**Hand-over after the visit: hydraulic three-jaw power chuck for a CNC lathe**

The customer is a subcontract turning shop that machines separate blanks, not long bar. Its present chucks lose grip as they wear and fill with swarf. Dealers expect to sell 1,500 a year.

**Work.** Diameters from 30 to 220 mm. Jaws must open at least 8 mm on diameter. Total grip must be at least 95 kN at full pull, freshly greased. Small shafts run at the spindle's top speed of 4,000 rpm, where a third of the static grip must remain; flanges run much slower.

**Lathe.**
- Spindle nose A2-8 to ISO 702-1, six M16 bolts on 171.4 mm, spindle bore 75 mm.
- Rotary hydraulic cylinder with check valves: 29 kN pull, 32 kN push, 25 mm stroke.
- Drawbar with an M20 x 2.5 hole 45 mm deep; it can be cut to length.

The same chuck must also fit dealers' standard 10-inch mounting plates, with a 220 mm register 5 mm high and the same bolt circle.

**Room.** Nothing may sweep outside a 330 mm circle, or stand more than 175 mm in front of the spindle face. The spindle bearings allow 50 kg, mounting parts included. It goes on by hoist.

**Jaws.** Supply one set of soft jaws. The customer's own must fit too: 1.5 mm x 60° serrations, 16 mm slot, two M12 screws 30 mm apart. Operators also bolt M10 work stops to the chuck's face.

**Conditions.** Flood coolant and steel swarf; chips of 1 mm and over must stay out of the mechanism. Greasing each shift without dismantling, stripping twice a year at most. If the drive to a jaw breaks at full speed, that jaw must stay in the chuck.

**Price.** Middle of the market: buyers compare prices, but will pay for grip that lasts.

**Our means.** Sawing, milling, turning, gear cutting, broaching, grinding, heat treatment and balancing in house. Castings, forgings, sheet metal, mouldings, sintered parts and catalogue hardware come from suppliers.

The designer's answer:

## What the forces ask

At 95 kN total, each jaw grips with about 32 kN from only 29/3 = 9.7 kN of pull. The drive must multiply force more than three times and still move each jaw 4 mm.

Speed is the harder case. I estimate one jaw set at 0.205 kg m (mass times radius), so at 4,000 rpm (419 rad/s) it pulls outward with 0.205 x 419² = 36 kN. That is as much as the static grip, so the drive must not yield to it.

The other cases are 32 kN at the end of the opening stroke, 29 kN at the end of the closing stroke, and the tipping moment of a grip applied in front of the face.

## Choosing the drive and the envelope

| Choice | Taken | Alternative | Why it loses |
|---|---|---|---|
| Drive | T-hooks in a sliding wedge plunger | Bell-crank levers | A lever end of 10 mm radius and 27 mm width has line contact: about 2,100 N/mm² at 32 kN |
| Wedge slope | 10° | 8° | 2 x 25 x tan 8° = 7.0 mm opening, under 8 |
| | | 12° | About 93 kN grip, under 95 |
| Body | 254 mm | 304 mm | A disc 89 mm thick weighs 51 kg; jaws reset outward sweep 344 mm |
| Mounting | Separate A2-8 adapter | Taper ground in the body | The body would not fit the 220 mm plates |
| Plunger's rear boss | Runs into the spindle bore | Kept in front of the spindle | Adds at least 20 mm: 178 mm, over 175 |

A body under 220 mm could not hold the register.

## Ten degrees of wedge

The 25 mm stroke gives 2 x 25 x tan 10° = 8.8 mm on diameter. With friction of 0.06 (3.4°) the wedge yields 29/tan 13.4° = 122 kN. Rail friction brings this to an estimated 108 kN, or 36 kN a jaw. At friction of 0.1 I expect only 86 kN, so grease matters.

Even without friction, a jaw must push with 9.7/tan 10° = 55 kN to drive the plunger forward. The plunger therefore stays put at speed, and hook and work share the outward pull according to their stiffness. I estimate 14 kN of grip left per jaw on rigid work, with up to 54 kN on the hook.

Each hook bears on two 5 mm strips. At the closed end of the stroke about 22 mm of its length carries: 54,000/(2 x 5 x 22) = 245 N/mm², on case-hardened, ground faces.

## Keeping the jaws straight, and in

Each master jaw has side rails 16.96 mm thick in a 17 mm slot. At the closed end of the stroke, grip at half the top jaw's height acts about 72 mm in front of the middle of the hook's bearing length, so the rails carry up to 36 kN x 0.072 m = 2.6 kN m.

A hollow in the jaw's back takes out mass and receives the tip of an M20 stop bolt. The hollow's inner wall clears the bolt by 0.3 mm when the jaw is open. If the hook breaks, the wall catches the bolt: 36,000/245 mm² = 147 N/mm² in shear. The bolt will also bend and must then be replaced. From the closed end the jaw first runs 0.3 + 4.4 = 4.7 mm and strikes with up to 36 kN x 4.7 mm = 169 J; whether bolt and wall can absorb that must be worked out before release.

## Ends of the stroke

Going forward, the plunger's shoulder meets the floor of the body's bore at about 65 N/mm², 0.5 mm short of the cover. The cover screws see no working load.

Going back, the plunger meets the adapter's 10.5 mm web. With a 23 mm arm to the 135 mm edge, bending is 29,000 x 23/(π x 135) x 6/10.5² = 86 N/mm².

## Reaching the drawbar through a closed front

No bar passes through, so the centre is closed. Removing a plug lets a 14 mm key turn a draw screw into the drawbar. Its head is held in the plunger by a screwed retainer with 0.5 mm end float. Tightened to 150 Nm, the shoulder is clamped with about 150/(0.2 x 0.020) = 37.5 kN, more than the pull.

## Swarf and grease

Each master jaw has a step sliding 0.2 mm under the cover, and its T-slot ends blind. The largest open path to the wedge is 0.5 mm, behind the jaws and at the rail tips. A nipple sunk in each jaw's outer end feeds grooves on the rails and hook, and ports through the hook to the wedge lips.

## Materials and processes at 1,500 a year

Forgings pay for the body, adapter and master jaws; bar serves the rest.

| Piece | Count | Material | Process, and what it asks |
|---|---|---|---|
| Body | 1 | 42CrMo4 | Forge, temper, turn, mill, induction-harden, grind, balance, etch the top speed on the rim; guideways open at rim and bore |
| Adapter | 1 | 20MnCr5 | Forge, turn, drill, case-harden, grind, balance |
| Master jaw | 3 | 20MnCr5 | Forge, mill, case-harden, grind; reliefs beside the rails |
| Wedge plunger | 1 | 20MnCr5 | Turn, mill on a tilted fixture, case-harden, grind; grooves run right through |
| Draw screw | 1 | 42CrMo4 | Turn, broach, temper; chip room below the socket |
| Retainer | 1 | 42CrMo4 | Turn from tempered bar, mill flats |
| T-nut | 3 | 42CrMo4 | Mill from bar, temper, grind the neck; one section throughout |
| Soft top jaw | 3 | C45 | Mill from bar, leave soft for boring |
| Cover | 1 | C45 | Turn, mill notches with round corners, temper, blacken |
| Centre plug | 1 | C45 | Turn, broach, blacken |

Bought parts are six M16 x 100 mounting bolts, six M12 x 35 jaw screws, three M20 x 30 low-head stop bolts, three M8 x 30 adapter screws, three M6 x 12 cover screws, one M6 set screw, six M4 grease plugs and three M6 grease nipples.

## Assembly

1. Fit the grease plugs, slide the master jaws in from the rim, and fit the nipples.
2. Put the draw screw in the plunger, then the retainer and its set screw.
3. Push the plunger in from the rear; the hooks ride up its grooves.
4. Fit the stop bolts, then the adapter and its screws.
5. Fit the cover, mounting bolts and plug.
6. Slide in the T-nuts, then set and screw down the top jaws.

For mounting on the lathe, the chuck hangs from an M10 eye in the rim. The draw screw goes into the drawbar before the mounting bolts are tightened and the plug is fitted.

## Check against the brief

| Target | Verdict |
|---|---|
| Work 30 to 220 mm | Met: reset one tooth inward, the jaws close to 28 mm; 220 mm in a bored step, as the jaws reach 125.5 mm from the axis at mid-stroke and the step needs 110 |
| Opening 8 mm | Met: 8.8 mm |
| Grip 95 kN, greased | To be tested: estimated 108 kN |
| A third of the grip at 4,000 rpm | To be tested with a grip meter: estimated 14 of 36 kN a jaw |
| Sweep 330 mm | Met: 294 mm with the noses inward, jaws open and 12 teeth out; 328 mm turned end for end. A nose 2 mm longer would sweep 328 + 2 x 2 = 332 mm there |
| Length 175 mm | Met: 158 mm |
| Mass 50 kg | Met by estimate: 41 kg |
| Nose, drawbar, customer's jaws | Met: six M16 on 171.4 mm, 54 mm boss in the 75 mm bore; M20 x 2.5 screw 41 mm into the 45 mm hole; 1.5 mm x 60° serrations, 16 mm slot, M12 at 30 mm |
| Dealers' plates | Register and bolt circle met; to be tested whether each plate's bore leaves a ring to stop the plunger; if not, a stop ring must be added |
| M10 work stops | Met: six tapped holes in the face |
| Chips of 1 mm | Met: largest path 0.5 mm |
| Greasing without dismantling | Met: one nipple per jaw, reached from the rim |
| Stripping twice a year at most | To be tested |
| Grip that lasts | To be tested: grip measured between strippings, in coolant and swarf |
| Broken drive, jaw stays in | To be tested, after the sum for the blow on the stop bolt |
| Middle price | Not costed: forgings, machining and bought parts still to be priced |

These weak spots stay open:
- Close fits are the only seals, so coolant and fines will get in. If they cost grip or force earlier stripping, the jaws need wipers.
- The guideway flanks and the bore are greased only by what leaves the rails and hooks. Should they run dry in the trials, they need ports of their own.
- Jaws that are heavier or set further out must run slower, or the work can fly out. The body's rim is therefore to be etched "max. 4,000 rpm, see speed table", and a printed table is to come with the chuck; neither is in the model yet. The table holds the outward pull at 36 kN a jaw set, so the speed is 4,000 x √(0.205/(mass x radius)): 4,000 rpm at 0.205 kg m, 3,750 at 0.23 (the soft jaws 12 teeth out, noses inward), 3,600 at 0.25, 3,300 at 0.30 and 2,850 at 0.40. The table states that mass x radius counts the whole jaw set, master jaw included, and that its speeds hold only at full pull, freshly greased. Speed takes 36 - 14 = 22 kN off each jaw's grip, and at 60% of the pull there is only 0.6 x 36 = 22 kN to lose. These speeds are still to be checked with the grip meter before release.

design.py (build123d, millimetres) builds the pieces and their assembly, and ends with product, the parts list, where each made piece names the folder of its shop programs. Its other words: bodies: what moves as one, the first standing still; joins: how the copies of a body hold; joints: a tree, each at 0 in the pose drawn; holds_by: the pair that keeps a setting, or hand, or load; stops: copies that meet at the end of a range; couples: gears, screws, belts and cables; order: each copy with the way it comes from, and how far; show: about six seconds of the product at work; stands: false if it is held, hung or bolted down; mounted: what a wall, door or bench holds; spins: how it spins; hosted: borne by the machine named in part_of; part_of: the larger machine; yearly: how many are made in a year; spec: the ratings, loads, sizes and flows of such a product; tolerances: datums, sizes and fits that matter, by piece.

FILE: design.py
"""Closed-centre three-jaw wedge power chuck, 10 in, with its A2-8 spindle adapter.

Pieces are built with the chuck's axis along z and the jaws toward +z; a jaw runs along +x.
"""
from math import cos, radians, sin, tan

from build123d import *


JAWS = 3
JAW_ANGLES = [360 / JAWS * i for i in range(JAWS)]
BETWEEN = 180 / JAWS  # from a jaw to midway between two
PLAY = 0.04  # sliding fits, and room for hex keys
GAP = 0.5  # faces that only clear each other
EDGE = 0.5  # small chamfers
LEAD_IN = 1  # chamfers at seats and fine threads
POINT = 140  # drill points
PITCH = {4: 0.7, 6: 1, 8: 1.25, 10: 1.5, 12: 1.75, 16: 2, 20: 2.5}  # ISO coarse threads

# Wedge, drawn at mid-stroke
STROKE, WEDGE_ANGLE = 25, 10
RATIO = tan(radians(WEDGE_ANGLE))
JAW_STROKE = STROKE * RATIO
WEDGE_R = 19  # groove floor at the plunger's front
WEDGE_W, WEDGE_H, THROAT_W, LIP_H = 28, 11, 17, 11  # T-groove

# Body
BODY_D, BODY_H, RIM_CHAMFER = 254, 89, 2
BORE_D = 100
SHOULDER_D, SHOULDER_Z = 92, -17  # the bore's floor ends the opening stroke
UNDERCUT_W, UNDERCUT_H = 3, 0.3  # grinding reliefs
RECESS_D, RECESS_H = 220, 5  # register of a 10 in power chuck
RECESS_Z = RECESS_H - BODY_H
WAY_W, WAY_H = 40, 59
RAIL_W, RAIL_Z, RAIL_H = 62, -24, 17
RING_DS, RING_DEPTH = (140, 202), 0.4
BOLT_D, BOLT_CBORE = 16, 26
BOLT_CIRCLE, NOSE_GRID = 171.4, 30  # ISO 702-1 A2-8
BOLT_ANGLES = [a + BETWEEN + side * NOSE_GRID / 2 for a in JAW_ANGLES for side in (-1, 1)]
BOLT_L, BOLT_HOLE, BOLT_SINK = 100, 17.5, 30
FACE_TAP, FACE_TAP_CIRCLE, FACE_TAP_L = 10, 224, 15  # for work stops
EYE_TAP, EYE_Z, EYE_TAP_L = 10, -52, 18  # for a DIN 580 lifting eye
STOP_D, STOP_L, STOP_R = 20, 30, 75  # stop bolts keep a jaw in at full speed if its hook breaks
STOP_HEAD_H, STOP_CBORE, STOP_SINK, STOP_KEY = 11, 32, 11.5, 14  # DIN 7984 low head
M8_HOLE, M8_CBORE, M8_SINK = 9, 15, 9

# Cover and its plug
COVER_D, COVER_H, COVER_PLAY = 134, 10, 0.3
NOTCH_W, NOTCH_R, NOTCH_CORNER = 41, 50.5, 3.5  # room for master jaws and T-nuts
COVER_SCREW_D, COVER_SCREW_L, COVER_CIRCLE, COVER_TAP_L = 6, 12, 120, 11
COVER_HOLE, COVER_CBORE, COVER_SINK = 6.6, 11, 6.2
PLUG_D, PLUG_HEAD, PLUG_KEY = 34, 3, 5  # head thickness and key size
PLUG_THREAD, PLUG_PITCH, PLUG_H = 24, 1, 9.5
PLUG_NECK_D, PLUG_NECK_L = 22.4, 2
PLUG_KEY_L, PLUG_PILOT_L = 4.5, 6

# Jaws: the 10 in jaw face has serrations 1.5 x 60 deg, a slot of 16 and two M12 at 30
TOOTH_PITCH, TOOTH_ANGLE, TOOTH_DEPTH = 1.5, 60, 1.1
TOOTH_SLOPE = tan(radians(TOOTH_ANGLE / 2))
TOOTH_MESH = 2 * TOOTH_DEPTH - TOOTH_PITCH / 2 / TOOTH_SLOPE
KEY_W, JAW_SCREW_D, JAW_SCREW_L, JAW_SCREW_PITCH = 16, 12, 35, 30
JAW_L, JAW_W, JAW_H, JAW_SLOT_H = 108, 40, 42, 4.5
NOSE_W, NOSE_ANGLE, NOSE_R = 18, 30, 17.5
NOSE_L = (JAW_W - NOSE_W) / 2 * tan(radians(NOSE_ANGLE))
NUT_X = 63  # from the nose to midway between the screws; more would sweep too wide end for end
NUT_HOLES = (-JAW_SCREW_PITCH / 2, JAW_SCREW_PITCH / 2)
JAW_HOLE, JAW_CBORE, JAW_SINK = 13, 19, 29
MASTER_IN, MASTER_OUT, MASTER_TOP = 56.5, BODY_D / 2 - JAW_STROKE / 2, 5
MASTER_BACK = GAP - WAY_H
RAIL_FRONT, RAIL_BACK, RAIL_TIP = RAIL_Z - PLAY / 2, RAIL_Z - RAIL_H + PLAY / 2, RAIL_W / 2 - GAP
STEP_Z = -COVER_H - 0.2  # slides close under the cover and shuts the wedge chamber
RUNOUT_L, RUNOUT_W = 11, 32  # blind end of the T-slot
RUNOUT_X = MASTER_IN - RUNOUT_L / 2
JAW_Z = MASTER_TOP - TOOTH_MESH
TEE_W, TEE_Z, TEE_H = 23, -11, 9
TEE_FLOOR = -22  # the T-slot's floor is stepped, not bevelled
NUT_L, NUT_FOOT_W, NUT_FOOT_H, NUT_NECK_H = 50, 22, 8.5, 18.5
NIPPLE_Z, NIPPLE_CBORE, NIPPLE_SEAT = -33, 16, 112
NIPPLE_TAP, NIPPLE_TAP_L, NIPPLE_SHANK = 6, 8, 5.5  # DIN 71412 A
GREASE_D, GREASE_X = 5, 66  # the grease way, and where it turns square to the hook
CROSS_X, CROSS_TAP, CROSS_TAP_L, CROSS_PLUG_L = 84, 4, 5.2, 4  # plugged cross drilling
RAIL_PORT_D, RAIL_PORT_Y, HOOK_PORT_D, HOOK_PORT_Y = 3, 23.5, 2, 10.75  # outlets in the loaded faces
GROOVE_R, GROOVE_DEPTH, GROOVE_L = 2.5, 0.7, 50  # blind grease grooves
HOLLOW_W, HOLLOW_CORNER, HOLLOW_WALL = 32, 6.5, 2.5  # lightens the master jaw from behind
HOLLOW_IN = STOP_R - STOP_D / 2 - 2.5  # just clears the stop bolt when the chuck is open
HOLLOW_STEPS = ((120, NIPPLE_Z - NIPPLE_CBORE / 2 - HOLLOW_WALL),  # outer end and floor
                (NIPPLE_SEAT - HOLLOW_WALL, NIPPLE_Z - GREASE_D / 2 - HOLLOW_WALL))
# A tooth of the top jaw and a groove of the master jaw lie on each screw's axis
JAW_GROOVES = [(NUT_X + TOOTH_PITCH / 2) % TOOTH_PITCH + TOOTH_PITCH * i for i in range(int(JAW_L / TOOTH_PITCH))]
MASTER_GROOVES = [NOSE_R + NUT_X + TOOTH_PITCH * i for i in range(-16, 30)]

# Plunger, draw screw and retainer
PLUNGER_Z = -COVER_H - GAP - STROKE / 2  # never reaches the cover
PLUNGER_L = PLUNGER_Z - STROKE / 2 - RECESS_Z  # runs between the bore's floor and the adapter
SPIGOT_D, SPIGOT_L = SHOULDER_D - 2 * GAP, PLUNGER_Z + STROKE / 2 - SHOULDER_Z
BOSS_D, BOSS_L, KEY_HOLE = 54, 38, 20
BUSH_THREAD, BUSH_PITCH, BUSH_L, RELIEF_L = 40, 1.5, 28, 4
RELIEF_D, POCKET_D, POCKET_L = 41, 36, 48
BUSH_NECK_D, BUSH_NECK_L, FLANGE_D, FLANGE_H, FLANGE_FLATS = 37.6, 12, 52, 10, 46
LOCK_D, LOCK_L, LOCK_Z = 6, 8, 7  # set screw on the retainer's neck
DRAW_PLAY = 0.2
HEAD_D, HEAD_H, SHANK_D = 35, POCKET_L - BUSH_L - GAP, 27
DRAW_THREAD, DRAW_THREAD_L, DRAW_L = 20, 41, 100  # M20 x 2.5 into the drawbar
DRAW_NECK_D, DRAW_NECK_L = 16.4, 5
CENTRE_L = 3.5  # 60 deg centre hole
DRAW_KEY, DRAW_KEY_L, DRAW_PILOT_L = 14, 10, 13

# Adapter: ISO 702-1 A2-8 short taper
ADAPTER_D, ADAPTER_H, ADAPTER_BORE = RECESS_D - 0.01, 28, 80
ADAPTER_BEVEL = 5  # down to the spindle flange's 210
TAPER_D, TAPER_ANGLE, TAPER_H, TAPER_FILLET = 139.719, 7.125, 17.5, 1.2
TAPER_SLOPE = tan(radians(TAPER_ANGLE))
BUTTON_D, BUTTON_H, BUTTON_ANGLE = 24.25, 10, BOLT_ANGLES[0] - NOSE_GRID  # drive button
ADAPTER_SCREW_D, ADAPTER_SCREW_L, ADAPTER_TAP_L = 8, 30, 14

UP = (Align.CENTER, Align.CENTER, Align.MIN)
DOWN = (Align.CENTER, Align.CENTER, Align.MAX)
ABOVE = (Align.CENTER, Align.MIN)
BELOW = (Align.CENTER, Align.MAX)


def wedge_plane(z):
    """Square to a T-groove whose mouth lies at height z: x across it, y outward from its floor."""
    slope = radians(WEDGE_ANGLE)
    return Plane((WEDGE_R, 0, z), x_dir=(0, 1, 0), z_dir=(sin(slope), 0, -cos(slope)))


def hook_face():
    """On the hook's face, where the grease way comes out: x across the hook, z out of it."""
    wedge, bend = wedge_plane(PLUNGER_Z), Vector(GREASE_X, 0, NIPPLE_Z)
    face = Plane(wedge.origin, x_dir=wedge.x_dir, z_dir=-wedge.y_dir).offset(-PLAY / 2)
    return face.shift_origin(bend.project_to_plane(face)).location


def grease_groove(length):
    """A round-bottomed groove along x, sunk down from the origin."""
    with BuildPart() as groove:
        with BuildSketch(Plane.XY.offset(GROOVE_R - GROOVE_DEPTH)):
            SlotCenterToCenter(length, 2 * GROOVE_R)
            split(bisect_by=Plane.XZ)
        revolve(axis=Axis((0, 0, GROOVE_R - GROOVE_DEPTH), (1, 0, 0)))
    return groove.part


def drilling(d, depth):
    """A drilled hole with its point, down from the origin."""
    with BuildPart() as hole:
        with BuildSketch(Plane.XZ):
            Polygon((0, 0), (0, -depth - d / 2 / tan(radians(POINT / 2))), (d / 2, -depth), (d / 2, 0), align=None)
        revolve(axis=Axis.Z)
    return hole.part


def core_depth(d, length):
    return length + 3 * PITCH[d]


def tapping(d, length):
    """A blind tapped hole, down from the origin."""
    core = drilling(d - PITCH[d], core_depth(d, length))
    with BuildPart() as hole:
        Cylinder(d / 2, length, align=DOWN)
        add(core)
    return hole.part


def circles(part, d, *heights):
    """The round edges of diameter d at these heights."""
    return [e for e in part.edges().filter_by(GeomType.CIRCLE)
            if abs(2 * e.radius - d) < 0.001 and any(abs(e.arc_center.Z - z) < 0.001 for z in heights)]


def serration(grooves, z, way):
    """V-grooves across a jaw's face at height z, sunk up (1) or down (-1)."""
    half = TOOTH_DEPTH * TOOTH_SLOPE
    with BuildPart() as vees:
        with BuildSketch(Plane.XZ):
            with Locations([(x, z) for x in grooves]):
                Polygon((-way * half, 0), (way * half, 0), (0, way * TOOTH_DEPTH), align=None)
        extrude(amount=WAY_W, both=True)
    return vees.part


def make_body():
    with BuildPart() as body:
        Cylinder(BODY_D / 2, BODY_H, align=DOWN)
        chamfer(circles(body, BODY_D, 0, -BODY_H), RIM_CHAMFER)
        CounterBoreHole(SHOULDER_D / 2, COVER_D / 2, COVER_H)
        with Locations((0, 0, SHOULDER_Z)):
            Cylinder(BORE_D / 2, BODY_H, align=DOWN, mode=Mode.SUBTRACT)
            Cylinder(BORE_D / 2 + UNDERCUT_H, UNDERCUT_W, align=DOWN, mode=Mode.SUBTRACT)
        rear = Plane((0, 0, RECESS_Z), x_dir=(1, 0, 0), z_dir=(0, 0, -1))
        with Locations(rear):
            Cylinder(RECESS_D / 2, RECESS_H, align=UP, mode=Mode.SUBTRACT)
        chamfer(circles(body, COVER_D, 0) + circles(body, RECESS_D, -BODY_H), EDGE)
        chamfer(circles(body, BORE_D, RECESS_Z), LEAD_IN)
        # Setting rings
        with BuildSketch(Plane.XZ):
            with Locations([(d / 2, 0) for d in RING_DS]):
                Polygon((RING_DEPTH, 0), (-RING_DEPTH, 0), (0, -RING_DEPTH), align=None)
        revolve(axis=Axis.Z, mode=Mode.SUBTRACT)
        # Guideways
        with BuildSketch(*[Plane.YZ.rotated((0, 0, a)) for a in JAW_ANGLES]):
            Rectangle(WAY_W, WAY_H, align=BELOW)
            with Locations((0, RAIL_Z)):
                Rectangle(RAIL_W, RAIL_H, align=BELOW)
        extrude(amount=BODY_D, mode=Mode.SUBTRACT)
        # Mounting bolts and work stop holes
        for start in BOLT_ANGLES[:2]:
            with PolarLocations(BOLT_CIRCLE / 2, JAWS, start):
                CounterBoreHole(BOLT_HOLE / 2, BOLT_CBORE / 2, BOLT_SINK)
                CounterSinkHole(BOLT_CBORE / 2, BOLT_CBORE / 2 + EDGE, BOLT_SINK, 90)
            with PolarLocations(FACE_TAP_CIRCLE / 2, JAWS, start):
                add(tapping(FACE_TAP, FACE_TAP_L), mode=Mode.SUBTRACT)
                CounterSinkHole(FACE_TAP / 2, FACE_TAP / 2 + EDGE, FACE_TAP_L, 90)
        # Lifting eye
        with Locations(Rot(0, 0, BETWEEN) * Pos(BODY_D / 2, 0, EYE_Z) * Rot(0, 90, 0)):
            add(tapping(EYE_TAP, EYE_TAP_L), mode=Mode.SUBTRACT)
            CounterSinkHole(EYE_TAP / 2, EYE_TAP / 2 + EDGE, EYE_TAP_L, 90)
        # Cover screws, adapter screws and stop bolts
        with Locations((0, 0, -COVER_H)), PolarLocations(COVER_CIRCLE / 2, JAWS, BETWEEN):
            add(tapping(COVER_SCREW_D, COVER_TAP_L), mode=Mode.SUBTRACT)
        with Locations(rear), PolarLocations(BOLT_CIRCLE / 2, JAWS, BETWEEN):
            add(tapping(ADAPTER_SCREW_D, ADAPTER_TAP_L), mode=Mode.SUBTRACT)
        with Locations(rear), PolarLocations(STOP_R, JAWS):
            CounterBoreHole(STOP_D / 2, STOP_CBORE / 2, STOP_SINK, -RECESS_Z - WAY_H)
    return body.part


def make_master_jaw():
    wedge, hook = wedge_plane(PLUNGER_Z), hook_face()
    rail_groove, hook_groove = grease_groove(GROOVE_L), grease_groove(2 * HOOK_PORT_Y)
    with BuildPart() as jaw:
        with BuildSketch(Plane.YZ):
            with Locations((0, MASTER_TOP)):
                Rectangle(WAY_W - PLAY, MASTER_TOP - MASTER_BACK, align=BELOW)
            with Locations((0, RAIL_Z - RAIL_H / 2)):
                with GridLocations(WAY_W, 0, 2, 1):
                    Rectangle(2 * UNDERCUT_H, RAIL_H + 2 * UNDERCUT_W, mode=Mode.SUBTRACT)
                Rectangle(2 * RAIL_TIP, RAIL_H - PLAY)
        extrude(amount=BODY_D / 2)
        # The outer end lies flush with the rim when the chuck is open
        with Locations((MASTER_OUT - BODY_D / 2, 0)):
            Cylinder(BODY_D / 2, 2 * BODY_H, rotation=(0, 0, 180), mode=Mode.INTERSECT)
        # Step that runs under the cover
        with Locations((0, 0, STEP_Z)):
            Box(2 * MASTER_IN, RAIL_W, WAY_H, align=UP, mode=Mode.SUBTRACT)
        # T-slot, walled off from the wedge chamber
        with BuildSketch(Plane.YZ.offset(RUNOUT_X)):
            with Locations((0, TEE_FLOOR)):
                Rectangle(KEY_W, MASTER_TOP - TEE_FLOOR, align=ABOVE)
            with Locations((0, TEE_Z)):
                Rectangle(TEE_W, TEE_H, align=BELOW)
        extrude(amount=BODY_D / 2, mode=Mode.SUBTRACT)
        with BuildSketch(Plane.XY.offset(TEE_FLOOR)):
            with Locations((RUNOUT_X, 0)):
                SlotOverall(RUNOUT_W, RUNOUT_L, rotation=90)
        extrude(amount=STEP_Z - TEE_FLOOR, mode=Mode.SUBTRACT)
        # Sloping T-hook
        with BuildSketch(wedge):
            with Locations((0, WEDGE_H + LIP_H + GAP)):
                Rectangle(BORE_D, BORE_D, align=BELOW)
            with Locations((0, WEDGE_H / 2)):
                Rectangle(WEDGE_W - 2 * GAP, WEDGE_H - PLAY, mode=Mode.SUBTRACT)
                Rectangle(THROAT_W - 2 * GAP, WEDGE_H + LIP_H, align=ABOVE, mode=Mode.SUBTRACT)
        extrude(amount=BODY_H, both=True, mode=Mode.SUBTRACT)
        # Lead-ins at the hook's rear end and the rails' inner ends
        across = jaw.edges().filter_by(Axis.Y).filter_by_position(Axis.X, 0, BORE_D / 2)
        chamfer(across.group_by(Axis.Z)[0].sort_by(Axis.X)[:3] + [e for e in across if abs(e.center().Y) > WAY_W / 2], LEAD_IN)
        # Hollow back, whose inner wall the stop bolt catches
        for end, floor in HOLLOW_STEPS:
            with BuildSketch(Plane.XY.offset(floor)):
                with Locations(((HOLLOW_IN + end) / 2, 0)):
                    RectangleRounded(end - HOLLOW_IN, HOLLOW_W, HOLLOW_CORNER)
            extrude(amount=MASTER_BACK - floor, mode=Mode.SUBTRACT)
        # Nipple seat and grease way
        with Locations(Pos(NIPPLE_SEAT, 0, NIPPLE_Z) * Rot(0, 90, 0)):
            Cylinder(NIPPLE_CBORE / 2, BODY_D / 2 - NIPPLE_SEAT, align=UP, mode=Mode.SUBTRACT)
            Hole(NIPPLE_TAP / 2, NIPPLE_TAP_L)
            add(drilling(GREASE_D, NIPPLE_SEAT - GREASE_X), mode=Mode.SUBTRACT)
        # Grease comes out in grooves on the front and back of each rail
        for side in (-1, 1):
            with Locations(Pos(CROSS_X, side * RAIL_TIP, NIPPLE_Z) * Rot(-side * 90, 0, 0)):
                CounterBoreHole((CROSS_TAP - PITCH[CROSS_TAP]) / 2, CROSS_TAP / 2, CROSS_TAP_L, RAIL_TIP)
            with Locations((CROSS_X, side * RAIL_PORT_Y)):
                Hole(RAIL_PORT_D / 2)
                with Locations(Pos(0, 0, RAIL_FRONT), Pos(0, 0, RAIL_BACK) * Rot(180, 0, 0)):
                    add(rail_groove, mode=Mode.SUBTRACT)
        # It also crosses the hook's face and passes through its head to the wedge lips
        with Locations(hook):
            add(drilling(GREASE_D, (hook.position - (GREASE_X, 0, NIPPLE_Z)).length), mode=Mode.SUBTRACT)
            add(hook_groove, mode=Mode.SUBTRACT)
            with GridLocations(2 * HOOK_PORT_Y, 0, 2, 1):
                Hole(HOOK_PORT_D / 2, WEDGE_H)
        add(serration(MASTER_GROOVES, MASTER_TOP, -1), mode=Mode.SUBTRACT)
    return jaw.part


def make_top_jaw():
    with BuildPart() as jaw:
        with BuildSketch():
            Polygon((0, -NOSE_W / 2), (NOSE_L, -JAW_W / 2), (JAW_L, -JAW_W / 2),
                    (JAW_L, JAW_W / 2), (NOSE_L, JAW_W / 2), (0, NOSE_W / 2), align=None)
        extrude(amount=JAW_H)
        chamfer(jaw.edges().group_by(Axis.Z)[-1], EDGE)
        Box(2 * JAW_L, KEY_W, JAW_SLOT_H, align=UP, mode=Mode.SUBTRACT)
        with Locations([(NUT_X + x, 0, JAW_H) for x in NUT_HOLES]):
            CounterBoreHole(JAW_HOLE / 2, JAW_CBORE / 2, JAW_SINK)
            CounterSinkHole(JAW_CBORE / 2, JAW_CBORE / 2 + EDGE, JAW_SINK, 90)
        add(serration(JAW_GROOVES, 0, 1), mode=Mode.SUBTRACT)
    return jaw.part


def make_t_nut():
    with BuildPart() as nut:
        Box(NUT_L, NUT_FOOT_W, NUT_FOOT_H, align=DOWN)
        Box(NUT_L, KEY_W - PLAY, NUT_NECK_H, align=UP)
        with Locations([(x, 0, NUT_NECK_H) for x in NUT_HOLES]):
            Hole(JAW_SCREW_D / 2)
    return nut.part


def make_plunger():
    end = -PLUNGER_L - BOSS_L
    with BuildPart() as plunger:
        Cylinder(SPIGOT_D / 2, SPIGOT_L, align=DOWN)
        with Locations((0, 0, -SPIGOT_L)):
            Cylinder((BORE_D - PLAY) / 2, PLUNGER_L - SPIGOT_L, align=DOWN)
        Cylinder(BOSS_D / 2, -end, align=DOWN)
        chamfer(circles(plunger, SPIGOT_D, 0) + circles(plunger, BORE_D - PLAY, -SPIGOT_L, -PLUNGER_L)
                + circles(plunger, BOSS_D, end), LEAD_IN)
        # Pocket for the draw screw's head, behind it the retainer's thread and its relief
        with Locations(Pos(0, 0, end) * Rot(180, 0, 0)):
            CounterBoreHole(KEY_HOLE / 2, POCKET_D / 2, POCKET_L)
            CounterBoreHole(BUSH_THREAD / 2, RELIEF_D / 2, BUSH_NECK_L, BUSH_L)
        with Locations((0, 0, end + BUSH_L)):
            Cylinder(RELIEF_D / 2, RELIEF_L, align=UP, mode=Mode.SUBTRACT)
        with Locations(Rot(0, 0, BETWEEN) * Pos(BOSS_D / 2, 0, end + LOCK_Z) * Rot(0, 90, 0)):
            Hole(LOCK_D / 2, LOCK_L)
        # Three sloping flats, each with a T-groove
        with BuildSketch(*[Rot(0, 0, a) * wedge_plane(0).location for a in JAW_ANGLES]):
            Rectangle(WEDGE_W, WEDGE_H, align=ABOVE)
            Rectangle(THROAT_W, WEDGE_H + LIP_H, align=ABOVE)
            with Locations((0, WEDGE_H + LIP_H)):
                Rectangle(BORE_D, 2 * LIP_H, align=ABOVE)
        extrude(amount=BODY_H, both=True, mode=Mode.SUBTRACT)
    return plunger.part


def make_draw_screw():
    shoulder = DRAW_THREAD_L - DRAW_L  # is tightened against the drawbar's end
    with BuildPart() as screw:
        Cylinder(HEAD_D / 2, HEAD_H, align=UP)
        Cylinder(SHANK_D / 2, -shoulder, align=DOWN)
        Cylinder(DRAW_NECK_D / 2, DRAW_L, align=DOWN)
        with Locations((0, 0, -DRAW_L)):
            Cylinder(DRAW_THREAD / 2, DRAW_THREAD_L - DRAW_NECK_L, align=UP)
        chamfer(circles(screw, HEAD_D, 0, HEAD_H), EDGE)
        chamfer(circles(screw, DRAW_THREAD, -DRAW_L), 2 * LEAD_IN)
        with Locations((0, 0, -DRAW_L)):
            Cone(CENTRE_L * tan(radians(30)), 0, CENTRE_L, align=UP, mode=Mode.SUBTRACT)
        with Locations((0, 0, HEAD_H)):
            add(drilling(DRAW_KEY, DRAW_PILOT_L), mode=Mode.SUBTRACT)
        with BuildSketch(Plane.XY.offset(HEAD_H)):
            RegularPolygon(DRAW_KEY / 2 + PLAY, 6, major_radius=False)
        extrude(amount=-DRAW_KEY_L, mode=Mode.SUBTRACT)
    return screw.part


def make_retainer():
    with BuildPart() as bush:
        Cylinder(FLANGE_D / 2, FLANGE_H, align=DOWN)
        Cylinder(BUSH_NECK_D / 2, BUSH_NECK_L, align=UP)
        with Locations((0, 0, BUSH_NECK_L)):
            Cylinder(BUSH_THREAD / 2, BUSH_L - BUSH_NECK_L, align=UP)
        chamfer(circles(bush, BUSH_THREAD, BUSH_L) + circles(bush, FLANGE_D, -FLANGE_H), LEAD_IN)
        Hole((SHANK_D + DRAW_PLAY) / 2)
        chamfer(circles(bush, SHANK_D + DRAW_PLAY, BUSH_L), LEAD_IN)
        Box(BOSS_D, FLANGE_FLATS, 2 * BUSH_L, mode=Mode.INTERSECT)
    return bush.part


def make_cover():
    with BuildPart() as cover:
        Cylinder((COVER_D - COVER_PLAY) / 2, COVER_H, align=DOWN)
        chamfer(circles(cover, COVER_D - COVER_PLAY, 0, -COVER_H), EDGE)
        CounterBoreHole(PLUG_THREAD / 2, PLUG_D / 2, PLUG_HEAD)
        with BuildSketch():
            with PolarLocations(NOTCH_R + NOTCH_W / 2, JAWS):
                RectangleRounded(NOTCH_W, NOTCH_W, NOTCH_CORNER)
        extrude(amount=-COVER_H, mode=Mode.SUBTRACT)
        with PolarLocations(COVER_CIRCLE / 2, JAWS, BETWEEN):
            CounterBoreHole(COVER_HOLE / 2, COVER_CBORE / 2, COVER_SINK)
    return cover.part


def make_centre_plug():
    with BuildPart() as plug:
        Cylinder((PLUG_D - COVER_PLAY) / 2, PLUG_HEAD, align=DOWN)
        Cylinder(PLUG_NECK_D / 2, PLUG_H, align=DOWN)
        with Locations((0, 0, -PLUG_H)):
            Cylinder(PLUG_THREAD / 2, PLUG_H - PLUG_HEAD - PLUG_NECK_L, align=UP)
        chamfer(circles(plug, PLUG_D - COVER_PLAY, 0) + circles(plug, PLUG_THREAD, -PLUG_H), EDGE)
        add(drilling(PLUG_KEY, PLUG_PILOT_L), mode=Mode.SUBTRACT)
        with BuildSketch():
            RegularPolygon(PLUG_KEY / 2 + PLAY, 6, major_radius=False)
        extrude(amount=-PLUG_KEY_L, mode=Mode.SUBTRACT)
    return plug.part


def make_adapter():
    with BuildPart() as plate:
        Cylinder(ADAPTER_D / 2, ADAPTER_H, align=UP)
        Hole(ADAPTER_BORE / 2)
        Cone(TAPER_D / 2, TAPER_D / 2 - TAPER_H * TAPER_SLOPE, TAPER_H, align=UP, mode=Mode.SUBTRACT)
        fillet(circles(plate, TAPER_D - 2 * TAPER_H * TAPER_SLOPE, TAPER_H), TAPER_FILLET)
        chamfer(circles(plate, ADAPTER_D, 0), ADAPTER_BEVEL)
        chamfer(circles(plate, ADAPTER_D, ADAPTER_H) + circles(plate, TAPER_D, 0), LEAD_IN)
        for start in BOLT_ANGLES[:2]:
            with PolarLocations(BOLT_CIRCLE / 2, JAWS, start):
                Hole(BOLT_HOLE / 2)
        with PolarLocations(BOLT_CIRCLE / 2, JAWS, BETWEEN), Locations(Rot(180, 0, 0)):
            CounterBoreHole(M8_HOLE / 2, M8_CBORE / 2, M8_SINK)
        with PolarLocations(BOLT_CIRCLE / 2, 1, BUTTON_ANGLE):
            Hole(BUTTON_D / 2, BUTTON_H)
        # Two holes balance what the button leaves empty of its pocket
        with PolarLocations(BOLT_CIRCLE / 2, 2, BUTTON_ANGLE + 120, 240):
            Hole(M8_CBORE / 2, BUTTON_H)
    return plate.part


def make_cap_screw(d, length, low_head=None):
    head, key = {6: (10, 5), 8: (13, 6), 12: (18, 10), 16: (24, 14), 20: (30, 17)}[d]  # ISO 4762
    height, key = low_head or (d, key)
    with BuildPart() as screw:
        Cylinder(head / 2, height, align=UP)
        Cylinder(d / 2, length, align=DOWN)
        chamfer(circles(screw, head, height), height / 10)
        chamfer(circles(screw, d, -length), EDGE)
        with BuildSketch(Plane.XY.offset(height)):
            RegularPolygon(key / 2, 6, major_radius=False)
        extrude(amount=-0.55 * height, mode=Mode.SUBTRACT)
    return screw.part


def make_set_screw(d, length):
    with BuildPart() as screw:  # ISO 4026
        Cylinder(d / 2, length, align=DOWN)
        chamfer(circles(screw, d, -length), EDGE)
        with BuildSketch():
            RegularPolygon(d / 4, 6, major_radius=False)
        extrude(amount=-0.4 * length, mode=Mode.SUBTRACT)
    return screw.part


def make_grease_nipple():
    with BuildPart() as nipple:  # DIN 71412 A
        Cylinder(NIPPLE_TAP / 2, NIPPLE_SHANK, align=DOWN)
        with BuildSketch():
            RegularPolygon(3.5, 6, major_radius=False)
        extrude(amount=3)
        Cylinder(2.2, 6, align=UP)
        with Locations((0, 0, 7.5)):
            Sphere(3.25, arc_size2=60, align=None)
        Hole(1)
    return nipple.part


# The chuck lies with its axis level along +x, one jaw upright
CHUCK = Plane((0, 0, BODY_D / 2), x_dir=(0, 0, 1), z_dir=(1, 0, 0)).location
STATIONS = [CHUCK * Rot(0, 0, a) for a in JAW_ANGLES]
BOSS_Z = PLUNGER_Z - PLUNGER_L - BOSS_L
ADAPTER_Z = RECESS_Z - ADAPTER_H

if __name__ == "__main__":
    master_jaw, top_jaw, t_nut, nipple = make_master_jaw(), make_top_jaw(), make_t_nut(), make_grease_nipple()
    jaw_screw = make_cap_screw(JAW_SCREW_D, JAW_SCREW_L)
    cover_screw = make_cap_screw(COVER_SCREW_D, COVER_SCREW_L)
    adapter_screw = make_cap_screw(ADAPTER_SCREW_D, ADAPTER_SCREW_L)
    stop_bolt, bolt = make_cap_screw(STOP_D, STOP_L, (STOP_HEAD_H, STOP_KEY)), make_cap_screw(BOLT_D, BOLT_L)
    set_screw, grease_plug = make_set_screw(LOCK_D, LOCK_L), make_set_screw(CROSS_TAP, CROSS_PLUG_L)
    rail_tips = [s * Pos(CROSS_X, side * RAIL_TIP, NIPPLE_Z) * Rot(-side * 90, 0, 0) for s in STATIONS for side in (-1, 1)]
    midway, flip = [s * Rot(0, 0, BETWEEN) for s in STATIONS], Rot(180, 0, 0)
    jaw_seats = [s * Pos(NOSE_R + NUT_X + x, 0, JAW_Z + JAW_H - JAW_SINK) for s in STATIONS for x in NUT_HOLES]
    assembly = Compound(children=[
        CHUCK * make_body(),  # Body-1
        CHUCK * Pos(0, 0, ADAPTER_Z) * make_adapter(),  # Adapter-1
        CHUCK * make_cover(),  # Cover-1
        CHUCK * make_centre_plug(),  # Centre plug-1
        CHUCK * Pos(0, 0, PLUNGER_Z) * make_plunger(),  # Wedge plunger-1
        CHUCK * Pos(0, 0, BOSS_Z) * make_retainer(),  # Retainer-1
        CHUCK * Pos(0, 0, BOSS_Z + BUSH_L) * make_draw_screw(),  # Draw screw-1
        midway[0] * Pos(BUSH_NECK_D / 2 + LOCK_L, 0, BOSS_Z + LOCK_Z) * Rot(0, 90, 0) * set_screw,  # Set screw-1
        *[s * master_jaw for s in STATIONS],  # Master jaw
        *[s * Pos(NOSE_R, 0, JAW_Z) * top_jaw for s in STATIONS],  # Soft top jaw
        *[s * Pos(NOSE_R + NUT_X, 0, TEE_Z) * t_nut for s in STATIONS],  # T-nut
        *[s * jaw_screw for s in jaw_seats],  # Jaw screw
        *[s * Pos(NIPPLE_SEAT, 0, NIPPLE_Z) * Rot(0, 90, 0) * nipple for s in STATIONS],  # Grease nipple
        *[s * grease_plug for s in rail_tips],  # Grease plug, thread lock
        *[s * Pos(STOP_R, 0, RECESS_Z + STOP_SINK) * flip * stop_bolt for s in STATIONS],  # Stop bolt
        *[s * Pos(COVER_CIRCLE / 2, 0, -COVER_SINK) * cover_screw for s in midway],  # Cover screw, thread lock
        *[s * Pos(BOLT_CIRCLE / 2, 0, ADAPTER_Z + M8_SINK) * flip * adapter_screw for s in midway],  # Adapter screw
        *[CHUCK * Rot(0, 0, a) * Pos(BOLT_CIRCLE / 2, 0, -BOLT_SINK) * bolt for a in BOLT_ANGLES],  # Mounting bolt
    ])


def copies(name, n=JAWS):
    return [f"{name}-{i + 1}" for i in range(n)]


def thread(male, d, pitch, z0, z1):
    return [{"male": male, "d": d, "pitch": pitch, "from": [0, 0, z0], "to": [0, 0, z1]}]


def placed(band, *points, angles=(0,)):
    """The faces through these points and their mirror images in y lie within +-band, at each of the angles."""
    return [{"at": list((Rot(0, 0, a) * Pos(x, side, z)).position), "place": band}
            for a in angles for x, y, z in points for side in sorted({-y, y})]


FRONT, REAR = [1, 0, 0], [-1, 0, 0]
OUTWARD = {i + 1: list(s.x_axis.direction) for i, s in enumerate(STATIONS)}
MIDWAY = list((CHUCK * Rot(0, 0, BETWEEN)).x_axis.direction)
PULL, PUSH = 29000, 32000  # newtons at the drawbar, from a 125 mm cylinder at 26 bar
GRIP = 108000  # newtons at all jaws together, at rest and with fresh molybdenum grease
RPM, SPIN = 4000, 36000  # top speed, and the newtons with which each jaw set then pulls outward
# It takes 84 kN a jaw to drive the wedge back, so the plunger stays put and the hook carries 14 to 18 kN of SPIN.
# The rest comes off the grip: 40% of it is left with the jaws as supplied; set further out they run slower

OUTLETS = [*[(RAIL_PORT_D, CHUCK * Pos(CROSS_X, RAIL_PORT_Y, z)) for z in (RAIL_FRONT - 1, RAIL_BACK + 1)],
           (HOOK_PORT_D, CHUCK * hook_face() * Pos(HOOK_PORT_Y, 0, 1 - WEDGE_H))]
GROUND, KEYED, SEATED = 0.006, 0.01, 0.04  # bands of ground sliding faces, key slots and axial seats
ON_TAPER, ON_REGISTER = [0, TAPER_D / 2 - TAPER_H / 2 * TAPER_SLOPE, TAPER_H / 2], [0, ADAPTER_D / 2, ADAPTER_H - 3]
ON_PLUNGER = [(PLAY - BORE_D) / 2, 0, -PLUNGER_L / 2]
WEDGE_FACES = [wedge_plane(0).from_local_coords((y, h, PLUNGER_L / 2)) for y, h in ((0, 0), (HOOK_PORT_Y, WEDGE_H))]
HOOK_FACES = [(hook_face() * Pos(y, WEDGE_H, -h)).position for y, h in ((0, 0), (HOOK_PORT_Y, WEDGE_H - PLAY))]
ALLOY, CASE, CARBON = "alloy steel 42CrMo4", "case-hardening steel 20MnCr5", "steel C45"

product = {
    "name": "Hydraulic three-jaw power chuck, 10 in, closed centre",
    "yearly": 1500,
    "part_of": "CNC lathe",
    "stands": False,
    "mounted": ["Adapter-1", *copies("Mounting bolt", 2 * JAWS)],
    "pieces": {
        "Body": {"folder": "body", "material": ALLOY, "finish": "ground steel"},
        "Adapter": {"folder": "adapter", "material": CASE, "finish": "ground steel"},
        "Cover": {"folder": "cover", "material": CARBON, "finish": "blackened steel",
                  "threads": thread(False, PLUG_THREAD, PLUG_PITCH, -PLUG_HEAD, -COVER_H)},
        "Centre plug": {"folder": "centre_plug", "material": CARBON, "finish": "blackened steel",
                        "threads": thread(True, PLUG_THREAD, PLUG_PITCH, -PLUG_HEAD - PLUG_NECK_L, -PLUG_H)},
        "Wedge plunger": {"folder": "plunger", "material": CASE, "finish": "ground steel",
                          "threads": thread(False, BUSH_THREAD, BUSH_PITCH,
                                            BUSH_NECK_L - PLUNGER_L - BOSS_L, BUSH_L - PLUNGER_L - BOSS_L)},
        "Retainer": {"folder": "retainer", "material": ALLOY, "finish": "blackened steel",
                     "threads": thread(True, BUSH_THREAD, BUSH_PITCH, BUSH_NECK_L, BUSH_L)},
        "Draw screw": {"folder": "draw_screw", "material": ALLOY, "finish": "blackened steel",
                       "threads": thread(True, DRAW_THREAD, PITCH[DRAW_THREAD], DRAW_THREAD_L - DRAW_NECK_L - DRAW_L, -DRAW_L)},
        "Master jaw": {"folder": "master_jaw", "material": CASE, "finish": "ground steel"},
        "Soft top jaw": {"folder": "top_jaw", "material": CARBON, "finish": "bright steel"},
        "T-nut": {"folder": "t_nut", "material": ALLOY, "finish": "blackened steel"},
        # The ISO 4762 screws are class 12.9; the mounting bolts thread into the lathe's spindle
        "Jaw screw": {"bought": f"ISO4762 M{JAW_SCREW_D}x{JAW_SCREW_L}"},
        "Stop bolt": {"bought": f"low head socket screw DIN 7984 M{STOP_D}x{STOP_L} 10.9", "material": "steel",
                      "finish": "blackened steel", "grams": 120, "threads": thread(True, STOP_D, PITCH[STOP_D], 0, -STOP_L)},
        "Set screw": {"bought": f"ISO4026 M{LOCK_D}x{LOCK_L}"},
        "Grease plug, thread lock": {"bought": f"ISO4026 M{CROSS_TAP}x{CROSS_PLUG_L}"},
        "Cover screw, thread lock": {"bought": f"ISO4762 M{COVER_SCREW_D}x{COVER_SCREW_L}", "finish": "blackened steel"},
        "Adapter screw": {"bought": f"ISO4762 M{ADAPTER_SCREW_D}x{ADAPTER_SCREW_L}"},
        "Mounting bolt": {"bought": f"ISO4762 M{BOLT_D}x{BOLT_L}", "hosted": True},
        "Grease nipple": {"bought": "grease nipple DIN 71412 A, taper thread M6x1", "material": "steel",
                          "finish": "zinc steel", "grams": 3,
                          "threads": thread(True, NIPPLE_TAP, PITCH[NIPPLE_TAP], 0, -NIPPLE_SHANK)},
    },
    "bodies": {
        "body": ["Body-1"],
        "plunger": ["Wedge plunger-1", "Retainer-1", "Set screw-1"],
        "draw screw": ["Draw screw-1"],
        # With its screws slack a top jaw resets from 1 tooth inward to 12 outward, or end for end
        **{f"jaw {i}": [f"Master jaw-{i}", f"Soft top jaw-{i}", f"T-nut-{i}", f"Grease nipple-{i}",
                        *[f"{name}-{2 * i - k}" for name in ("Jaw screw", "Grease plug, thread lock") for k in (1, 0)]]
           for i in OUTWARD},
    },
    "joins": [[f"Grease plug, thread lock-{2 * i - k}", f"Master jaw-{i}", "glue"] for i in OUTWARD for k in (1, 0)],
    "joints": [
        # The lathe's cylinder moves and holds the plunger; the wedge does not lock itself
        {"name": "draw", "type": "slide", "on": "body", "moves": "plunger", "at": [PLUNGER_Z, 0, BODY_D / 2],
         "axis": FRONT, "range": [-STROKE / 2, STROKE / 2], "holds_by": "load"},
        # Turns freely only for mounting; in use its shoulder is locked against the drawbar at 150 Nm
        {"name": "screw in", "type": "hinge", "on": "plunger", "moves": "draw screw", "at": [BOSS_Z, 0, BODY_D / 2],
         "axis": FRONT},
        *[{"name": f"jaw {i}", "type": "slide", "on": "body", "moves": f"jaw {i}",
           "at": list((STATIONS[i - 1] * Pos(STOP_R, 0, RAIL_Z)).position), "axis": way,
           "range": [-JAW_STROKE / 2, JAW_STROKE / 2]} for i, way in OUTWARD.items()],
    ],
    "couples": [{"follows": f"jaw {i}", "drive": "draw", "ratio": RATIO, "between": [f"Master jaw-{i}", "Wedge plunger-1"]}
                for i in OUTWARD],
    "stops": [{"joint": "draw", "at": STROKE / 2, "between": ["Wedge plunger-1", "Body-1"]},
              {"joint": "draw", "at": -STROKE / 2, "between": ["Wedge plunger-1", "Adapter-1"]}],
    "spins": {"axis": FRONT, "at": [0, 0, BODY_D / 2]},  # not free: the lathe's spindle turns it
    "order": [
        {"put": ["Body-1"]},
        *[{"group": f"master {i}", "steps": [
            {"put": [f"Master jaw-{i}"]},
            *[{"put": [f"Grease plug, thread lock-{n}"], "from": list(side * s.y_axis.direction), "travel": 10}
              for n, side in ((2 * i - 1, -1), (2 * i, 1))]]} for i, s in enumerate(STATIONS, 1)],
        *[{"put": [f"@master {i}"], "from": way, "travel": 120} for i, way in OUTWARD.items()],
        *[{"put": [f"Grease nipple-{i}"], "from": way, "travel": 30} for i, way in OUTWARD.items()],
        {"group": "wedge", "steps": [{"put": ["Wedge plunger-1"]},
                                     {"put": ["Draw screw-1"], "from": REAR, "travel": 50},
                                     {"put": ["Retainer-1"], "from": REAR, "travel": 110},
                                     {"put": ["Set screw-1"], "from": MIDWAY, "travel": 20}]},
        # The master jaws are pushed inward to meet the grooves, and ride outward as the plunger goes in
        {"put": ["@wedge"], "from": REAR, "travel": 80},
        {"put": copies("Stop bolt"), "from": REAR, "travel": 40},
        {"put": ["Adapter-1"], "from": REAR, "travel": 110},
        {"put": copies("Adapter screw"), "from": REAR, "travel": 40},
        {"put": ["Cover-1"], "from": FRONT, "travel": 30},
        {"put": copies("Cover screw, thread lock"), "from": FRONT, "travel": 30},
        {"put": copies("Mounting bolt", 2 * JAWS), "from": FRONT, "travel": 135},
        {"put": ["Centre plug-1"], "from": FRONT, "travel": 30},
        *[{"put": [f"T-nut-{i}"], "from": way, "travel": 80} for i, way in OUTWARD.items()],
        {"put": copies("Soft top jaw"), "from": FRONT, "travel": 30},
        {"put": copies("Jaw screw", 2 * JAWS), "from": FRONT, "travel": 70},
    ],
    "show": [{"move": {"draw": STROKE / 2}, "seconds": 1}, {"move": {"draw": -STROKE / 2}, "seconds": 1.5},
             {"move": {"spin": 720}, "seconds": 2.5}, {"move": {"draw": STROKE / 2}, "seconds": 1.5}],
    "tolerances": {
        "Body": {"general": "ISO 2768-mK", "datums": [[0, RECESS_D / 2 - 5, RECESS_Z], [0, RECESS_D / 2, RECESS_Z - 2]],
                 "features": [{"at": [0, RECESS_D / 2, RECESS_Z - 2], "size": "H6", "ra": 0.8},
                              {"at": [-BORE_D / 2, 0, -WAY_H], "size": "H6", "position": 0.01, "ra": 0.4},
                              *placed(GROUND, (CROSS_X, WAY_W / 2, TEE_Z), (CROSS_X, WAY_W / 2, MASTER_BACK + 5),
                                      (CROSS_X, RAIL_TIP - 2, RAIL_Z), (CROSS_X, RAIL_TIP - 2, RAIL_Z - RAIL_H), angles=JAW_ANGLES),
                              *placed(SEATED, (-BORE_D / 2, 0, -COVER_H), (-SHOULDER_D / 2 - 2, 0, SHOULDER_Z), angles=JAW_ANGLES)]},
        "Adapter": {"general": "ISO 2768-mK", "datums": [[0, ADAPTER_D / 2 - 8, ADAPTER_H], ON_REGISTER],
                    "features": [{"at": ON_TAPER, "size": [-GROUND, GROUND], "position": 0.01, "ra": 0.4},  # to a taper gauge
                                 {"at": ON_REGISTER, "size": [-0.01, 0.005], "ra": 0.8},
                                 *placed(GROUND, (ADAPTER_D / 2 - 8, 0, 0))]},
        "Wedge plunger": {"general": "ISO 2768-fH", "datums": [ON_PLUNGER, [0, BOSS_D / 2 - 3, -PLUNGER_L - BOSS_L]],
                          "features": [{"at": ON_PLUNGER, "size": "js5", "ra": 0.4}, *placed(GROUND, *WEDGE_FACES, angles=JAW_ANGLES)]},
        "Master jaw": {"general": "ISO 2768-fH",
                       "datums": [[CROSS_X, RAIL_TIP - 2, RAIL_BACK], [CROSS_X, (WAY_W - PLAY) / 2, TEE_Z], list(HOOK_FACES[0])],
                       "features": [*placed(GROUND, (CROSS_X, (WAY_W - PLAY) / 2, TEE_Z), (CROSS_X, (WAY_W - PLAY) / 2, MASTER_BACK + 5),
                                            (CROSS_X, RAIL_TIP - 2, RAIL_FRONT), (CROSS_X, RAIL_TIP - 2, RAIL_BACK), *HOOK_FACES),
                                    *placed(KEYED, (CROSS_X, KEY_W / 2, 0)), *placed(SEATED, (WEDGE_R + 5, 0, STEP_Z))]},
        "Soft top jaw": {"general": "ISO 2768-fH", "features": placed(KEYED, (NUT_X, KEY_W / 2, JAW_SLOT_H - 1))},
        "T-nut": {"general": "ISO 2768-mK", "features": placed(GROUND, (0, (KEY_W - PLAY) / 2, NUT_NECK_H / 2))},
        "Retainer": {"general": "ISO 2768-fH"},
        "Draw screw": {"general": "ISO 2768-fH"},
    },
    "spec": {
        "size": [JAW_Z + JAW_H - BOSS_Z - BUSH_L + DRAW_L, BODY_D, BODY_D], "grams": 41000, "rpm": RPM,
        "mates": [["Adapter-1", "A2-8 chuck"], ["Body-1", "power chuck 10 in"], ["Master jaw-1", "jaw 10 in"],
                  ["Soft top jaw-1", "jaw 10 in"], ["Draw screw-1", "M20"]],
        "work": [{"drive": "draw", "by": "fluid", "out": "jaw 1", "travel": 4.4, "newtons": GRIP / JAWS, "rated": PULL}],
        "flows": [{"of": "grease", "bore": bore, "out": list(outlet.position),
                   "in": list((CHUCK * Pos(NIPPLE_SEAT - NIPPLE_TAP_L, 0, NIPPLE_Z)).position)}
                  for bore, outlet in OUTLETS],
        "loads": [{"joint": "draw", "newtons": PULL},
                  # The plunger at its open stop and at its closed stop
                  *[{"on": stop, "newtons": force, "way": way, "at": list((CHUCK * Pos(-SHOULDER_D / 2 - 1, 0, z)).position)}
                    for stop, force, way, z in (("Body-1", PUSH, FRONT, SHOULDER_Z), ("Adapter-1", PULL, REAR, RECESS_Z))],
                  # The jaws at full speed, with half the grip left, and at rest
                  *[{"on": f"Master jaw-{i}", "newtons": SPIN + GRIP / JAWS / 2, "way": way,
                     "at": list((STATIONS[i - 1] * Pos(CROSS_X, 0, TEE_FLOOR)).position)} for i, way in OUTWARD.items()],
                  *[{"on": f"Soft top jaw-{i}", "newtons": GRIP / JAWS, "way": way,
                     "at": list((STATIONS[i - 1] * Pos(NOSE_R, 0, JAW_Z + JAW_H / 2)).position)} for i, way in OUTWARD.items()]],
    },
}
